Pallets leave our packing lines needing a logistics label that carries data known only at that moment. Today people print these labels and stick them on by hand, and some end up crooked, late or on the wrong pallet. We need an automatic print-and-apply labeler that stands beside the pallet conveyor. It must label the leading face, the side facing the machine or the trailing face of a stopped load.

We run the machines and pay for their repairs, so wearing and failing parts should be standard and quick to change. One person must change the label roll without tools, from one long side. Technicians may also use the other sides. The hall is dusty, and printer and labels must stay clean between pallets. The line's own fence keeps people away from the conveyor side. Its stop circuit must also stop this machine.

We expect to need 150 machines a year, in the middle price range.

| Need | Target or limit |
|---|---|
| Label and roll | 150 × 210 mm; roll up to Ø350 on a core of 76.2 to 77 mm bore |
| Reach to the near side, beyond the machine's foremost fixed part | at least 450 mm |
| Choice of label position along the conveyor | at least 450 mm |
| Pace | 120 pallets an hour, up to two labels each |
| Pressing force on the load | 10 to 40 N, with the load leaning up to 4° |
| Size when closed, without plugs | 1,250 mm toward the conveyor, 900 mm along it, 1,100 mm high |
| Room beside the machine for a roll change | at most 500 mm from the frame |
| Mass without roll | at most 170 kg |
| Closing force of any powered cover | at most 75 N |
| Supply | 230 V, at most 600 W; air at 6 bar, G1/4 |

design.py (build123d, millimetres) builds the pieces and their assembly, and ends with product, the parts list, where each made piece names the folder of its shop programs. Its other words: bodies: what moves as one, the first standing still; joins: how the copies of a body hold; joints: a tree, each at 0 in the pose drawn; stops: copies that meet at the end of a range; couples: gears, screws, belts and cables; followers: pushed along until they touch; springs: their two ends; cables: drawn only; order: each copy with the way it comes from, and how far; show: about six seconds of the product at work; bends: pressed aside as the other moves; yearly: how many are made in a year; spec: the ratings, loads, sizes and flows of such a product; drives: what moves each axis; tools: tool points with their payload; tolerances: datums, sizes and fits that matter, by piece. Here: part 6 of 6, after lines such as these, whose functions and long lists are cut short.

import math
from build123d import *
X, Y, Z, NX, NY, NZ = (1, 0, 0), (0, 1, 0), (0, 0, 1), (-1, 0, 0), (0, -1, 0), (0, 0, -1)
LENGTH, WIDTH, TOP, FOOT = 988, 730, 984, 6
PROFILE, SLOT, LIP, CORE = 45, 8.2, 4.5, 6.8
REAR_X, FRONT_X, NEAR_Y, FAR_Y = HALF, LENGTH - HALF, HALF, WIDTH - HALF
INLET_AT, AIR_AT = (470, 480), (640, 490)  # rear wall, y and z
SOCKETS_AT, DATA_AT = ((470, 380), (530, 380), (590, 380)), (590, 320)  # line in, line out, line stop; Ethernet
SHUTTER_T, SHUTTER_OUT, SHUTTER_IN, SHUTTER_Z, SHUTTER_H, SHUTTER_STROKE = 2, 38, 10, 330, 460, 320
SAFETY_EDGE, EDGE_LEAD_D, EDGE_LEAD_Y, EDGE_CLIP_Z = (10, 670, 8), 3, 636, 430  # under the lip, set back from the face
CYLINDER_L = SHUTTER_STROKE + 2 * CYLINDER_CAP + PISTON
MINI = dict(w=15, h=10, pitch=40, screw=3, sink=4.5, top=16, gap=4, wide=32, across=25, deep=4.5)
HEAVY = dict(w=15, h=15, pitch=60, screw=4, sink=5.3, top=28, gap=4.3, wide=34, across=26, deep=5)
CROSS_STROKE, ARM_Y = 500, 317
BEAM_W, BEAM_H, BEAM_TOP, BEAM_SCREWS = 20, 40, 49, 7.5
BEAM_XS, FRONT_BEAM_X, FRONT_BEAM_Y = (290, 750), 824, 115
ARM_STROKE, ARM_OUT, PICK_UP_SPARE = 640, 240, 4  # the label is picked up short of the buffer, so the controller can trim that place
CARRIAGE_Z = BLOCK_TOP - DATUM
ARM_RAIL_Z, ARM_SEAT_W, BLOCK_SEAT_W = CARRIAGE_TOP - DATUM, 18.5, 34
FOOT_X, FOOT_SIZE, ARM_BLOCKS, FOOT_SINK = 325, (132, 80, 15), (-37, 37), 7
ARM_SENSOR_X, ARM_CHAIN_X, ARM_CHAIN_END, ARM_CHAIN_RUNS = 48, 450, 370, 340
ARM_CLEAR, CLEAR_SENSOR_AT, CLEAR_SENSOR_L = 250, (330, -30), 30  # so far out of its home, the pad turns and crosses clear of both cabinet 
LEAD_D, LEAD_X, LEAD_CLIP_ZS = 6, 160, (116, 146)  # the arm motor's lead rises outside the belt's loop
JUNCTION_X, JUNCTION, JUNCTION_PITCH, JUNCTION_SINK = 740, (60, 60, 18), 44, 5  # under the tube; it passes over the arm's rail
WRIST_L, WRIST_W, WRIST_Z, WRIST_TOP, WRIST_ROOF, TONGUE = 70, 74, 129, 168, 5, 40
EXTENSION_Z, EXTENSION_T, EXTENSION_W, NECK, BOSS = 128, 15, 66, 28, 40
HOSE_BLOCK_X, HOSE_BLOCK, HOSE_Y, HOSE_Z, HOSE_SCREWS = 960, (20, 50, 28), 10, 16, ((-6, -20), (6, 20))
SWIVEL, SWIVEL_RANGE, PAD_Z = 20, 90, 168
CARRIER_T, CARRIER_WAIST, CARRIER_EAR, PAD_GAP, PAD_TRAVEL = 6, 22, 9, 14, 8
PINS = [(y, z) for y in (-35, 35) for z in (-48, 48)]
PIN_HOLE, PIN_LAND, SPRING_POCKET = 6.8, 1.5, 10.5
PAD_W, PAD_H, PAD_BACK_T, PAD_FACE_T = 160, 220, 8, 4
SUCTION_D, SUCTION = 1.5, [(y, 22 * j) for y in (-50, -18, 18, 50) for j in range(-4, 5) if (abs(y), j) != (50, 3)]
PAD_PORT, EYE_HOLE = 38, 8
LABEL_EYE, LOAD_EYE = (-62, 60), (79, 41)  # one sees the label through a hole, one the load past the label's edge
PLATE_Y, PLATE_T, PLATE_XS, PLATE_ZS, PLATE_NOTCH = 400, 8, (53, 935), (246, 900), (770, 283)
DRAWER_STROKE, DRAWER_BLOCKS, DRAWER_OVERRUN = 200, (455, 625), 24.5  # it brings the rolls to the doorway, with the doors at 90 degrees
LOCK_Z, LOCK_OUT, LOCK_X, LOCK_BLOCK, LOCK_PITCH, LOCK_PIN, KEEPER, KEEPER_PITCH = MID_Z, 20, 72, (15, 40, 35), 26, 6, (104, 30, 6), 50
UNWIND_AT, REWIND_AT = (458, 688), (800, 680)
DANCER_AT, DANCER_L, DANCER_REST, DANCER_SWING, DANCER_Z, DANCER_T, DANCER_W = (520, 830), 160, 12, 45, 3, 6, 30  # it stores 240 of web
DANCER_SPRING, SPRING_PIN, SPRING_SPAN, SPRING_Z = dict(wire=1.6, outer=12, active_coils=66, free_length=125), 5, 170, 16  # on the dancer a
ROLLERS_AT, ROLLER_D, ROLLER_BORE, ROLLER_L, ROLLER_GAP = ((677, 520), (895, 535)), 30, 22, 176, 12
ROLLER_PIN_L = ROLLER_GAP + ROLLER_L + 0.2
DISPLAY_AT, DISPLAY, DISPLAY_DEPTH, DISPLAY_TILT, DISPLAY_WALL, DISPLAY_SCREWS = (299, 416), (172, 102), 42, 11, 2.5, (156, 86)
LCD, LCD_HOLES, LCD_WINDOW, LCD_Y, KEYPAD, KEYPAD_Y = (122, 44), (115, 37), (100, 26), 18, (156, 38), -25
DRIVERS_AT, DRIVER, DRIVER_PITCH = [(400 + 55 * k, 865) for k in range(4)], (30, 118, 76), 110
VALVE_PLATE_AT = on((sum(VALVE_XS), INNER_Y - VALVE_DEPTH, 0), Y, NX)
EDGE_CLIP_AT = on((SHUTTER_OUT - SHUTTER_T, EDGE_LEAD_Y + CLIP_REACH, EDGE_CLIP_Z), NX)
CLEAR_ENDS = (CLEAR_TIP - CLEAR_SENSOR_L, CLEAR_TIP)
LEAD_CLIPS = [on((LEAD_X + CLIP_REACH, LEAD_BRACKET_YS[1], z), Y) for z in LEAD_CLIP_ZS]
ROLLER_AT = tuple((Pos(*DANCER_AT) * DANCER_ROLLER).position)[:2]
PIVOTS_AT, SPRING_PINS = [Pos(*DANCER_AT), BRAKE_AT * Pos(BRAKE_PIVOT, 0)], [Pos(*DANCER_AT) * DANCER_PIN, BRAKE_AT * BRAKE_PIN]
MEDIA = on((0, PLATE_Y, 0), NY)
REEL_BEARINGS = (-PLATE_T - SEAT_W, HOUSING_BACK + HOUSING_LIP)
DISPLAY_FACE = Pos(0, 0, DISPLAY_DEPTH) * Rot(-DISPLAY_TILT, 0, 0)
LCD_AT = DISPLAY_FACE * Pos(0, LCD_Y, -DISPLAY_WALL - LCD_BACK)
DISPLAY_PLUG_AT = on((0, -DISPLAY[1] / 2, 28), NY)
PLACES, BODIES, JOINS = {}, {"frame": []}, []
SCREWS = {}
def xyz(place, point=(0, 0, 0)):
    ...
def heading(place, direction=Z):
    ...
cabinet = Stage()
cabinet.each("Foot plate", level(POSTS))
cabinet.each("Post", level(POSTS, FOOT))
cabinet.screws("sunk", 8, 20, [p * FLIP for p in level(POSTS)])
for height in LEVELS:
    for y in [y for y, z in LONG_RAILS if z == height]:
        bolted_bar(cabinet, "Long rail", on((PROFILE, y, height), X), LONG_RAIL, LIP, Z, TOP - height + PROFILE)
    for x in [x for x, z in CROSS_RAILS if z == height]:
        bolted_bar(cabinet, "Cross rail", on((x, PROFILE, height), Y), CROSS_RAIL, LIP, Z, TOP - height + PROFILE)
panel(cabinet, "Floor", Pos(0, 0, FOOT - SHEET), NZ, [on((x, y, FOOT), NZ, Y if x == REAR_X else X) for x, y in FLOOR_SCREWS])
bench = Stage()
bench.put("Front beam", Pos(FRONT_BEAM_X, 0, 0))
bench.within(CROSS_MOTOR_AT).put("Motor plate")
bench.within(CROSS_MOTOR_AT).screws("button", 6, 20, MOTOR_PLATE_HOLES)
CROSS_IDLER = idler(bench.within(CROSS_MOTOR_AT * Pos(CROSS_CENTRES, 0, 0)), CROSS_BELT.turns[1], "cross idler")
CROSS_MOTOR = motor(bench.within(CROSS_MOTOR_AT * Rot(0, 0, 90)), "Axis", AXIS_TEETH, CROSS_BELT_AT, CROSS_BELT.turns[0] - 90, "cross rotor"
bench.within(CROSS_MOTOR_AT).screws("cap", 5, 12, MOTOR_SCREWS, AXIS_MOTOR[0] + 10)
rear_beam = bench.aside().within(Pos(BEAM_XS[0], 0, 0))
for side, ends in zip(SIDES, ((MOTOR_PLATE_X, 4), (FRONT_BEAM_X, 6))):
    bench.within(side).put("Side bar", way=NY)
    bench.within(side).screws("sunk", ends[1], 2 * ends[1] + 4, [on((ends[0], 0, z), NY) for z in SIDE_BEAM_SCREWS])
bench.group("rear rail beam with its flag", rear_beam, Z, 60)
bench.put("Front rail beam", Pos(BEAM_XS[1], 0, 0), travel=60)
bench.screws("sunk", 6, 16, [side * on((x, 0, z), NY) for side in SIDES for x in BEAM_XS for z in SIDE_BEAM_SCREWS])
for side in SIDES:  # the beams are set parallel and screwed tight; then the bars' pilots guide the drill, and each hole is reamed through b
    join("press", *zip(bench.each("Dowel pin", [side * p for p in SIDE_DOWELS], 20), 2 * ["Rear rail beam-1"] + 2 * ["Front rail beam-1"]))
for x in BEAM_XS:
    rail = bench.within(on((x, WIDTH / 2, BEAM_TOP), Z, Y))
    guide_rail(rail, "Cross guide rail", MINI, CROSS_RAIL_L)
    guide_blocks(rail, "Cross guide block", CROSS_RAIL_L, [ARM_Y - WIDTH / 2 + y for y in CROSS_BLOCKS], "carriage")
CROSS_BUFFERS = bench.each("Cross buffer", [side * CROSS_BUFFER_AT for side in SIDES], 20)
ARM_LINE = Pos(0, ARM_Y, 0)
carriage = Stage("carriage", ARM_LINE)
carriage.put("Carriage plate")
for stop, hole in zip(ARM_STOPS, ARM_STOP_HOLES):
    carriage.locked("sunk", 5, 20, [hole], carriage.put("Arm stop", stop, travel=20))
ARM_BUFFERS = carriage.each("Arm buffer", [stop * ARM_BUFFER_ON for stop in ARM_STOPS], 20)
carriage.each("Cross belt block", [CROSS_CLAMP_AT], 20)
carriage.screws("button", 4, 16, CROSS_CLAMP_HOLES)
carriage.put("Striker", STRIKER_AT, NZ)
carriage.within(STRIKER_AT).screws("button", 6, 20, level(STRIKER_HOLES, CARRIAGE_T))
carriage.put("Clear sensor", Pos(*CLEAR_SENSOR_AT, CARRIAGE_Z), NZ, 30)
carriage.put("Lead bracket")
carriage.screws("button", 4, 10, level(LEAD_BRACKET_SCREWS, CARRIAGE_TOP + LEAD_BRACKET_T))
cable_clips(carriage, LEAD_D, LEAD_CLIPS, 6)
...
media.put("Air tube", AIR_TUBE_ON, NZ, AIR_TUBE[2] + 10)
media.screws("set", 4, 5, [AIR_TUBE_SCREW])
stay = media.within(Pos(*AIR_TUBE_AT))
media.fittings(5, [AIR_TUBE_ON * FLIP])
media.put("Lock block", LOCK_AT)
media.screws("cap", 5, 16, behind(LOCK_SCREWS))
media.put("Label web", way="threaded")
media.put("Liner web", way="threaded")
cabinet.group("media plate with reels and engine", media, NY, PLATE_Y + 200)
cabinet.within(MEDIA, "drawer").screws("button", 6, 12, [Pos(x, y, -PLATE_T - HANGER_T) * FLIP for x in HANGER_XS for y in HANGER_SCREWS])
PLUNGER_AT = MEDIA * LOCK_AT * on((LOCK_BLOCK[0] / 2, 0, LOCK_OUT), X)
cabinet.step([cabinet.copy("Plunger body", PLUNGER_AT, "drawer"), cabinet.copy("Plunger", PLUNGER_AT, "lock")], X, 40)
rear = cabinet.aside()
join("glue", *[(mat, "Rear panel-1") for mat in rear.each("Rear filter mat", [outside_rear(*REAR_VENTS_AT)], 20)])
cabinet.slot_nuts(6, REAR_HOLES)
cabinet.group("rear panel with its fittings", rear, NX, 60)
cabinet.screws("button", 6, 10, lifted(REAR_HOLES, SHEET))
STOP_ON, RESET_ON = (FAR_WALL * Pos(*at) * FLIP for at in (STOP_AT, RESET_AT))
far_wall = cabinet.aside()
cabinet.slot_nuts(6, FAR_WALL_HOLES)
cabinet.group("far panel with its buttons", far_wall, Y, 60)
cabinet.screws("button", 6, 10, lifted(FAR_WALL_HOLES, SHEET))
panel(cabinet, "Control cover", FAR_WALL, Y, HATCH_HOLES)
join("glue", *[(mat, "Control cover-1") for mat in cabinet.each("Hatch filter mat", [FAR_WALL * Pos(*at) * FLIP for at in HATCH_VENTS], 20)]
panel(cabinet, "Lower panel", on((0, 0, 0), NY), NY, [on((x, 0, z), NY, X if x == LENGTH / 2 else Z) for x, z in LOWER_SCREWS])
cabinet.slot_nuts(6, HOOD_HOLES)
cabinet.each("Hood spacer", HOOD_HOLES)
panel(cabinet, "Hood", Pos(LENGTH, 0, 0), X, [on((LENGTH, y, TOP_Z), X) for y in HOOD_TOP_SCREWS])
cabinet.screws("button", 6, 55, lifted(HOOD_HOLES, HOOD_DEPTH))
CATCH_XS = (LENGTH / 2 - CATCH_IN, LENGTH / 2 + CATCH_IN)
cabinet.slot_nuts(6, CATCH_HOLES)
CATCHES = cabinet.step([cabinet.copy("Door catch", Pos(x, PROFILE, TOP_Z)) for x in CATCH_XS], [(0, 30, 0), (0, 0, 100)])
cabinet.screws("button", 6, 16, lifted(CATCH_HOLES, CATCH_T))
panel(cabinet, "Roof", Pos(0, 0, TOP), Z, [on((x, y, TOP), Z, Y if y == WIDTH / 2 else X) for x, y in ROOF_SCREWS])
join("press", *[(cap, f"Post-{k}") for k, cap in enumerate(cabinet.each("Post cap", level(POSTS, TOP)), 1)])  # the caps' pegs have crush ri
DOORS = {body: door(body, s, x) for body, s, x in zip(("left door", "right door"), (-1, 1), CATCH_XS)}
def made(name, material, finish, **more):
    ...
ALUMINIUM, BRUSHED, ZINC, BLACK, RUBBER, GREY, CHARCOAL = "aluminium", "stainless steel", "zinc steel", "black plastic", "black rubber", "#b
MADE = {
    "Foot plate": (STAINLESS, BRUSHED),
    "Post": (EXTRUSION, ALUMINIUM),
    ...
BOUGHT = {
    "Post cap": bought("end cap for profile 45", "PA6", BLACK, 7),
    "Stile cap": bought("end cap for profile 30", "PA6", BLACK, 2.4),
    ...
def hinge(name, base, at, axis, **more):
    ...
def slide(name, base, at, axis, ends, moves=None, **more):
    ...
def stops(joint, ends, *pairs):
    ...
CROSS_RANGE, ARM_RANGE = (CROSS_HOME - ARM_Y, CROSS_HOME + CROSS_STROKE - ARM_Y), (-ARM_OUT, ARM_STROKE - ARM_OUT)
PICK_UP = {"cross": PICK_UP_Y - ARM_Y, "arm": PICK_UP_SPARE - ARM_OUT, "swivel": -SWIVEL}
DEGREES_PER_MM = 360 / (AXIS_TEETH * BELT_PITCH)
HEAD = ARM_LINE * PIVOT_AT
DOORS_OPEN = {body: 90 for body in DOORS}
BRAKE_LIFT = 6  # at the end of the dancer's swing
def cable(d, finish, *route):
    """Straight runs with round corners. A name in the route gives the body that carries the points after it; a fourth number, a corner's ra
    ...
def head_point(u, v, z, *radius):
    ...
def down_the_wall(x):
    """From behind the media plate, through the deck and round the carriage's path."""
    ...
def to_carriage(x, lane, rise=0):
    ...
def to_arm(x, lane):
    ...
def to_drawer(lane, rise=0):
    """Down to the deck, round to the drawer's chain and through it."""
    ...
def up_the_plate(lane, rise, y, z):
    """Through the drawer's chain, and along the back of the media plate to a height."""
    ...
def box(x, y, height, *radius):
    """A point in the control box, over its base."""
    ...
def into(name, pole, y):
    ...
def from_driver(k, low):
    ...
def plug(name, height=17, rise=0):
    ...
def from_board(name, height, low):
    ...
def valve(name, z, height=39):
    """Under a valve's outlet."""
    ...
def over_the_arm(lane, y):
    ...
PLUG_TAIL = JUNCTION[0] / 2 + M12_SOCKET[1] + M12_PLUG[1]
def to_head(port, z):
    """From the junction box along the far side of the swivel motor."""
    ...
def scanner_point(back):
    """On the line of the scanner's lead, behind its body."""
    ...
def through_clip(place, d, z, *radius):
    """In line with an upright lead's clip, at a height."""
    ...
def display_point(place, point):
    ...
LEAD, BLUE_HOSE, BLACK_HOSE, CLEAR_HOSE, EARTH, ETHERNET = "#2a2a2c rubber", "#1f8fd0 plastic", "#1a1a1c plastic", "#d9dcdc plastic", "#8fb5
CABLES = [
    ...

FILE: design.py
    *[cable(4, LEAD, plug(f"driver {k}", rise=3), plug(f"driver {k}", rise=20), box(x + 27, 790, 31), box(x + 27, 889, 71), box(x + 5, 889, 71)) for k, (x, _) in enumerate(DRIVERS_AT)],  # step and direction
    cable(4, LEAD, *into("Safety relay", -6, 636)[::-1], plug("safety", rise=-38), plug("safety", rise=-3)),  # the relay's supply, and the safe 24 V
    cable(4, LEAD, xyz(STOP_ON, (-15, 16, -18)), (440, 713, 284), (400, 690, 340), (400, 650, 420), *into("Safety relay", -2, 545)),  # stop circuit
    *[cable(3, LEAD, (x, 51, 950), (x, 75, 950), (x, 120, 975), (80 + 4 * k, 120, 975), (80 + 4 * k, 560, 975), (80 + 4 * k, 625, 565), *into("Safety relay", -3, 565 - 5 * k)) for k, x in enumerate(CATCH_XS)],
    cable(4, LEAD, xyz(RESET_ON, (0, 0, -26)), xyz(RESET_ON, (0, 0, -48)), (790, 706, 292), (440, 706, 292), (388, 684, 345), (388, 650, 425), *into("Safety relay", -4, 520)),
    cable(5, LEAD, (11, *SOCKETS_AT[2]), (70, *SOCKETS_AT[2]), *into("Safety relay", -5, 490)),
    *[cable(6, LEAD, (11, *at), (70, *at), *from_board(name, height, 450)[::-1]) for name, height, at in zip(("line in", "line out"), (50, 41), SOCKETS_AT)],  # line signals
    cable(6, ETHERNET, (11, *DATA_AT), (70, *DATA_AT), *into("Device server", -3, 460)),  # label data
    cable(6, ETHERNET, *into("Device server", -2, 500)[::-1], *up_the_plate(-1.3, 0, 425, 430), (739, 425, 430)),
    cable(4, LEAD, plug("scanner", rise=3), plug("scanner", rise=26), *into("Device server", 3, 782)),
    cable(6, LEAD, *from_driver(0, 540), (196, 650, 420), *down_the_wall(196), (90, 718, 56), (25, 640, 56), (25, 100, 56), (110, 14, 56), (924, 14, 56), (924, 70, 56), (924, 150, 35), (884, 150, 35), (884, 114, 35)),  # cross motor
    cable(LEAD_D, LEAD, *from_driver(1, 520), (212, 650, 410), *to_carriage(212, 14.5), (186, 356, 52), (LEAD_X, 385, 62), *[through_clip(ARM_LINE * LEAD_CLIPS[0], LEAD_D, z, 18) for z in (62, 164)], (140, 387, 188), (106, 387, 188)),  # arm motor
    cable(6, LEAD, *from_driver(2, 500), (221, 650, 400), *to_arm(221, 8), (304, 244.3, 142), (304, 312, 142), (840, 317, 137), (890, 317, 93), (918, 317, 93)),  # swivel motor
    cable(6, LEAD, *from_driver(3, 550), *up_the_plate(5, 0, 423, 600), (720, 423, 700), (720, 423, 814), (770, 423, 814)),  # rewind motor
    cable(6, LEAD, *from_board("trunk", 41, 480), (230, 650, 390), *to_arm(230, 1.5), (296, 250.8, 138), (296, 324, 138), (595, 320, 138), (627, ARM_Y, 94), (JUNCTION_X - PLUG_TAIL, ARM_Y, 94)),  # sensor trunk
    cable(3, LEAD, *from_board("home", 36, 480), (204, 650, 380), *to_carriage(204, 11.2, 5), (191, 360, 49), (110, 360, 49), (110, 254, 49), (110, 254, 82), (ARM_SENSOR_X, 254, 82), (ARM_SENSOR_X, 267, 82)),  # arm home
    cable(3, LEAD, *from_board("home", 41, 470), (239, 650, 370), *to_carriage(239, 4.7, 5), (191, 373, 41.5), (191, 373, 77), (230, 362, 76), (350, 362, 76), (375, 377, 77, 9), (375, 377, 58, 9), (375, 347, 60), (344, 347, 60)),  # cross home
    cable(3, LEAD, *from_board("home", 46, 460), (189, 650, 360), *to_carriage(189, 11.2, -5), (181, 358, 48), (200, 378, 48), (200, 378, 77), (235, 366, 76), (350, 366, 76), (385, 381, 77, 9), (385, 381, 55, 9),
          *[xyz(ARM_LINE, (*CLEAR_SENSOR_AT, z)) for z in (38, CARRIAGE_Z + CLEAR_ENDS[0])]),  # arm clear
    cable(5, LEAD, *from_board("engine", 50, 530), *up_the_plate(11, -3, 414, 460), (739, 414, 460)),  # print engine's signals
    cable(5, LEAD, *from_board("display", 50, 520), *up_the_plate(16, -3, 430, 418), (DISPLAY_AT[0], 430, 418), display_point(LCD_AT, (0, -12, -9))),  # display
    cable(0.5, "#c8cacc plastic", "drawer", *[display_point(DISPLAY_FACE, (-6, y, z)) for y, z in ((KEYPAD_Y, 0), (KEYPAD_Y, -17), (4, -17))]),  # the keypad's tail
    cable(3, LEAD, "drawer", display_point(DISPLAY_PLUG_AT, (0, 0, -11)), display_point(DISPLAY_PLUG_AT, (0, 0, -22)), display_point(LCD_AT, (12, -14, -6))),  # service socket
    cable(6, LEAD, *from_board("valves", 41, 528), (560, 678, 528), (731, 678, 528)),  # valves
    cable(4, LEAD, *into("Safety relay", -6, 512)[::-1], (560, 685, 512), (646, 685, 512)),  # dump valve
    cable(3, LEAD, *from_board("shutter", 30, 560), (620, 632, 556), (935, 632, 556), (951, 656, 540), (951, 656, 420), (956, 667, 400)),  # reed switches
    cable(EDGE_LEAD_D, LEAD, *from_board("shutter", 24, 555), (620, 637, 551), through_clip(VALVE_PLATE_AT * VALVE_CLIP_ON, EDGE_LEAD_D, 551), through_clip(VALVE_PLATE_AT * VALVE_CLIP_ON, EDGE_LEAD_D, 470, 45),
          "shutter", *[through_clip(Pos(LENGTH, 0, SHUTTER_Z) * EDGE_CLIP_AT, EDGE_LEAD_D, *z) for z in ((470, 45), (782,))], (1022, 600, 782), (1022, 600, 375), (994, 600, 348), (994, 600, 326), (1007, 600, 326)),  # safety edge, by a hanging loop
    cable(3, LEAD, *to_head(2, 100.5), (1012, ARM_Y, 124), (1037, ARM_Y, 124)),  # swivel home
    cable(5, "#8a8c88 rubber", *to_head(1, 96), "head", (990, ARM_Y - 60, 112), (1024, ARM_Y - 60, 98), "pad", head_point(-60, 0, 92), head_point(-36, 0, 92)),  # pad sensors' trunk
    cable(4, LEAD, *to_head(0, 91), "head", (990, ARM_Y - 60, 104), (1029, ARM_Y - 60, 92), "pad", head_point(-50, -12, 90), head_point(-16, -12, 89), head_point(-2, -6, 52), scanner_point(16), scanner_point(0)),  # scanner
    cable(3, LEAD, "head", head_point(9, 0, 181), head_point(-3, 0, 181), head_point(-3, -25, 181), head_point(37, -25, 181), "pad", head_point(44, -25, 101)),  # contact sensor
    cable(4, LEAD, "pad", head_point(42, -31, 92), head_point(42, LABEL_EYE[0], 92), head_point(38.5, LABEL_EYE[0], PAD_Z + LABEL_EYE[1] - 25)),  # label sensor
    cable(4, LEAD, "pad", head_point(42, 31, 92), head_point(42, LOAD_EYE[0] - 4, 92, 30), head_point(38.5, LOAD_EYE[0], PAD_Z + LOAD_EYE[1] - 25)),  # load sensor
    cable(8, BLUE_HOSE, (8, *AIR_AT), (80, *AIR_AT), (140, 700, 499), (540, 700, 499), (590, 653, 499), (636, 653, 499)),  # air
    cable(8, BLUE_HOSE, (674, 653, 499), (700, 653, 499)),
    cable(6, BLUE_HOSE, valve("lock", 445), valve("lock", 420), (875, 676, 420), (875, 676, 498), (912, 670, 498), (946, 670, 498)),  # rod lock
    cable(6, BLUE_HOSE, valve("shutter", 445), valve("shutter", 392), (912, 676, 392), (912, 670, 458), (948, 670, 458)),  # shutter
    cable(6, BLUE_HOSE, valve("shutter", 445, 26), valve("shutter", 360, 26), (770, 676, 310), (770, 676, 180), (770, 718, 150), (770, 718, 100), (870, 718, 100), (910, 670, 100), (948, 670, 100)),
    cable(6, BLUE_HOSE, valve("assist", 445), valve("assist", 365), (610, 670, 365), *to_drawer(-15), (703, 428, 328), (738, 432, 295), (880, 470, 294), (926, 470, 294), (926, 414, 294)),  # air assist
    cable(6, BLUE_HOSE, valve("vacuum", 445), valve("vacuum", 410), (850, 705, 410), (850, 705, 547), (890, 653, 547, 18), (890, 653, 525)),  # ejector
    cable(8, BLUE_HOSE, (890, 653, 435), (890, 653, 385), (248, 650, 390), *to_arm(248, -6), *over_the_arm(-6, -HOSE_Y)),  # vacuum
    cable(8, BLACK_HOSE, valve("blow-off", 445), valve("blow-off", 400), (715, 703, 395), (330, 703, 385), (258, 650, 375), *to_arm(258, -14.5), *over_the_arm(-14.5, HOSE_Y)),  # blow-off
    *[cable(8, CLEAR_HOSE, "arm", (HOSE_BLOCK_X + 20, ARM_Y + s * HOSE_Y, 184), (1004, ARM_Y + s * HOSE_Y, 184, 24), (1020, ARM_Y + s * 14, z, 24), "head", head_point(-14, s * 32, z, 24),
            "pad", head_point(2, s * PAD_PORT, PAD_Z, 24), head_point(38, s * PAD_PORT, PAD_Z)) for s, z in ((-1, 218), (1, 229))],  # each is over 190 long, and needs 170 at the end of the swivel's range
]

product = {
    "name": "Pallet print-and-apply labeler",
    "yearly": 150,

    "pieces": {**{name: made(name, *kind[:2], **dict(*kind[2:])) for name, kind in MADE.items()}, **BOUGHT, **{name: {"bought": standard, "finish": ZINC} for name, standard in SCREWS.items()}},
    "bodies": BODIES,
    "joins": JOINS,
    "tolerances": {"together": [["Side bar", "Rear rail beam"], ["Side bar", "Front rail beam"]]},
    "joints": [
        slide("cross", "frame", [BEAM_XS[1], ARM_Y, BEAM_TOP + MINI["h"] / 2], Y, CROSS_RANGE, "carriage"),
        slide("arm", "carriage", [FOOT_X, ARM_Y, ARM_RAIL_Z + MINI["h"] / 2], X, ARM_RANGE),
        {**hinge("swivel", "arm", xyz(HEAD, (0, 0, EXTENSION_Z + EXTENSION_T / 2)), Z, range=[-SWIVEL_RANGE - SWIVEL, SWIVEL_RANGE - SWIVEL]), "moves": "head"},
        slide("pad", "head", xyz(HEAD * CARRIER_AT), heading(HEAD, X), (-PAD_TRAVEL, 0)),
        slide("shutter", "frame", xyz(CYLINDER_AT, (0, 0, CYLINDER_L)), Z, (-SHUTTER_STROKE, 0), after={"arm": -ARM_OUT}),
        *[hinge(name, base, drive["at"], drive["axis"]) for name, base, drive in (
            ("cross rotor", "frame", CROSS_MOTOR), ("cross idler", "frame", CROSS_IDLER), ("arm rotor", "carriage", ARM_MOTOR), ("arm idler", "carriage", ARM_IDLER), ("swivel rotor", "arm", SWIVEL_MOTOR))],
        *[hinge(body, "frame", leaf["at"], leaf["axis"], range=[0, 180], holds_by=[catch, leaf["strike"]]) for (body, leaf), catch in zip(DOORS.items(), CATCHES)],
        slide("drawer", "frame", [FRONT_X, sum(DRAWER_BLOCKS) / 2, TOP - PROFILE - HEAVY["h"] / 2], NY, (0, DRAWER_STROKE), after={**DOORS_OPEN, "lock": LOCK_PIN}, holds_by=["Plunger-1", "Keeper-1"]),
        slide("lock", "drawer", xyz(PLUNGER_AT), X, (0, LOCK_PIN), holds_by=["Plunger-1", "Plunger body-1"]),  # the plunger's own spring holds it in
        hinge("unwinder", "drawer", xyz(MEDIA, (*UNWIND_AT, REEL_BEARINGS[0])), NY),
        hinge("rewinder", "drawer", xyz(MEDIA, (*REWIND_AT, REEL_BEARINGS[0])), NY),
        hinge("rewind rotor", "drawer", REWIND_MOTOR["at"], REWIND_MOTOR["axis"]),
        hinge("dancer", "drawer", xyz(MEDIA, (*DANCER_AT, -PLATE_T)), Y, range=[0, DANCER_SWING]),
        hinge("brake", "drawer", xyz(MEDIA * PIVOTS_AT[1], (0, 0, -PLATE_T)), NY, range=[0, BRAKE_LIFT]),
        hinge("dancer roller", "dancer", xyz(MEDIA, (*ROLLER_AT, ROLLER_PIN_L / 2)), NY),
        *[hinge(name, "drawer", xyz(MEDIA, (*at, ROLLER_PIN_L / 2)), NY) for name, at in zip(("web roller", "liner roller"), ROLLERS_AT)],
    ],
    "stops": [
        *stops("cross", CROSS_RANGE, *[("Striker-1", buffer) for buffer in CROSS_BUFFERS]),
        *stops("arm", ARM_RANGE, *zip(("Arm foot-1", "Belt block-1"), ARM_BUFFERS)),
        *stops("pad", (-PAD_TRAVEL, 0), (PAD_BUFFERS[0], "Pad carrier-1"), (GUIDE_PINS[0], "Pad carrier-1")),
        *stops("shutter", (-SHUTTER_STROKE, 0), *2 * [("Piston rod-1", "Shutter cylinder-1")]),
        *stops("drawer", (0, DRAWER_STROKE), *[("Rear hanger-1", buffer) for buffer in DRAWER_BUFFERS[:2]]),
        *stops("lock", (0, LOCK_PIN), *2 * [("Plunger-1", "Plunger body-1")]),
        *stops("dancer", (0, DANCER_SWING), *[("Dancer arm-1", buffer) for buffer in DANCER_BUFFERS]),
        *stops("brake", (0,), ("Brake lining-1", "Brake drum-1")),
        *[stop for (body, leaf), catch in zip(DOORS.items(), CATCHES) for stop in stops(body, (0, 180), (leaf["strike"], catch), leaf["leaves"])],
    ],
    "couples": [
        {"follows": "cross rotor", "drive": "cross", "ratio": DEGREES_PER_MM, "between": [CROSS_MOTOR["pulley"], CROSS_CLAMP], "belt": "Cross belt-1"},
        {"follows": "cross idler", "drive": "cross rotor", "between": [CROSS_IDLER["pulley"], CROSS_MOTOR["pulley"]], "belt": "Cross belt-1"},
        {"follows": "arm rotor", "drive": "arm", "ratio": -DEGREES_PER_MM, "between": [ARM_MOTOR["pulley"], ARM_CLAMP], "belt": "Arm belt-1"},
        {"follows": "arm idler", "drive": "arm rotor", "between": [ARM_IDLER["pulley"], ARM_MOTOR["pulley"]], "belt": "Arm belt-1"},
        {"follows": "swivel rotor", "drive": "swivel", "between": [SWIVEL_MOTOR["pulley"], SWIVEL_PULLEY], "belt": SWIVEL_BELT},
        {"follows": "rewind rotor", "drive": "rewinder", "between": [REWIND_MOTOR["pulley"], REWIND_PULLEY], "belt": REWIND_BELT},  # the motor overruns and the clutch slips
    ],
    "bends": [["Label web-1", "Roller-1"]],
    "followers": [{"joint": "brake", "between": ["Brake lever-1", "Dancer arm-1"], "toward": -1}],
    "springs": [
        *[{"copy": spring, "from": ["head", xyz(HEAD * CARRIER_AT, (*pin, PIN_LAND))], "to": ["pad", xyz(HEAD * PAD_AT, (*pin, 0))]} for spring, pin in zip(PAD_SPRINGS, PINS)],
        *[{"copy": f"Dancer spring-{k}", "from": ["drawer", xyz(place)], "to": [body, xyz(place, (0, 0, SPRING_SPAN - SPRING_PIN))]} for k, body, place in zip((1, 2), ("dancer", "brake"), PLACES["Dancer spring"])],
    ],
    "drives": [
        {"joint": "cross", "by": CROSS_MOTOR["by"], "rated": 60, "peak": 85, "speed": 400},  # each axis motor runs at 1.1 A: 0.3 N m x 5 x 0.9 on a radius of 15.9
        {"joint": "arm", "by": ARM_MOTOR["by"], "rated": 60, "peak": 85, "speed": 500},
        {"joint": "swivel", "by": SWIVEL_MOTOR["by"], "rated": 0.8, "peak": 1.6, "speed": 180},
        {"joint": "rewinder", "by": REWIND_MOTOR["by"], "rated": 0.8, "peak": 0.8, "speed": 640},  # the clutch's setting
        {"joint": "shutter", "by": ["Shutter cylinder-1", "Piston rod-1"], "rated": 52, "peak": 62, "speed": 300, "brake": True},  # it lifts with 2 bar against 24 N of weight and 13 N of friction at 0.35; 1.5 bar and that weight close it with 64 N
    ],
    "tools": [{"on": "Pad face-1", "at": xyz(HEAD * PAD_AT, (0, 0, PAD_BACK_T + PAD_FACE_T)), "payload_kg": 0.01}],
    "cables": CABLES,
    "order": cabinet.steps,
    "show": [
        {"move": PICK_UP, "seconds": 0.6},
        {"move": {"shutter": -SHUTTER_STROKE}, "seconds": 1.1},
        {"move": {"rewinder": -222, "unwinder": 94, "dancer roller": -814, "web roller": 814, "liner roller": -814}, "seconds": 0.7},
        {"move": {"shutter": 0}, "seconds": 1.1},
        {"move": {"arm": ARM_RANGE[1]}, "seconds": 1.5},
        {"move": {"swivel": SWIVEL_RANGE - SWIVEL, "cross": CROSS_RANGE[0] + 20}, "seconds": 0.6},
        {"move": {"cross": CROSS_RANGE[1] - 20}, "seconds": 1.4},
        {"move": {"pad": -PAD_TRAVEL / 2}, "seconds": 0.2},
        {"move": {"pad": 0, "cross": CROSS_RANGE[1] - 60}, "seconds": 0.2},
        {"move": {"arm": ARM_CLEAR - ARM_OUT}, "seconds": 0.8},
        {"move": {"cross": 0, "swivel": 0, "arm": 0}, "seconds": 0.7},
    ],
    "spec": {
        "grams": 130000,
        "volts": 230, "watts": 600,
        "flows": [  # the pad's vacuum, given as its pressure difference
            {"of": "air", "bar": 0.6, "in": xyz(ARM_LINE, (HOSE_BLOCK_X - 20, -HOSE_Y, WRIST_TOP + HOSE_Z)), "out": xyz(ARM_LINE, (HOSE_BLOCK_X + 20, -HOSE_Y, WRIST_TOP + HOSE_Z)), "bore": 5},
            {"of": "air", "bar": 0.6, "in": xyz(HEAD * PAD_AT, (-PAD_PORT, 0, -10)), "out": xyz(HEAD * PAD_AT, (*SUCTION[4], PAD_BACK_T + PAD_FACE_T - 1)), "bore": 1.4},
        ],
    },
}
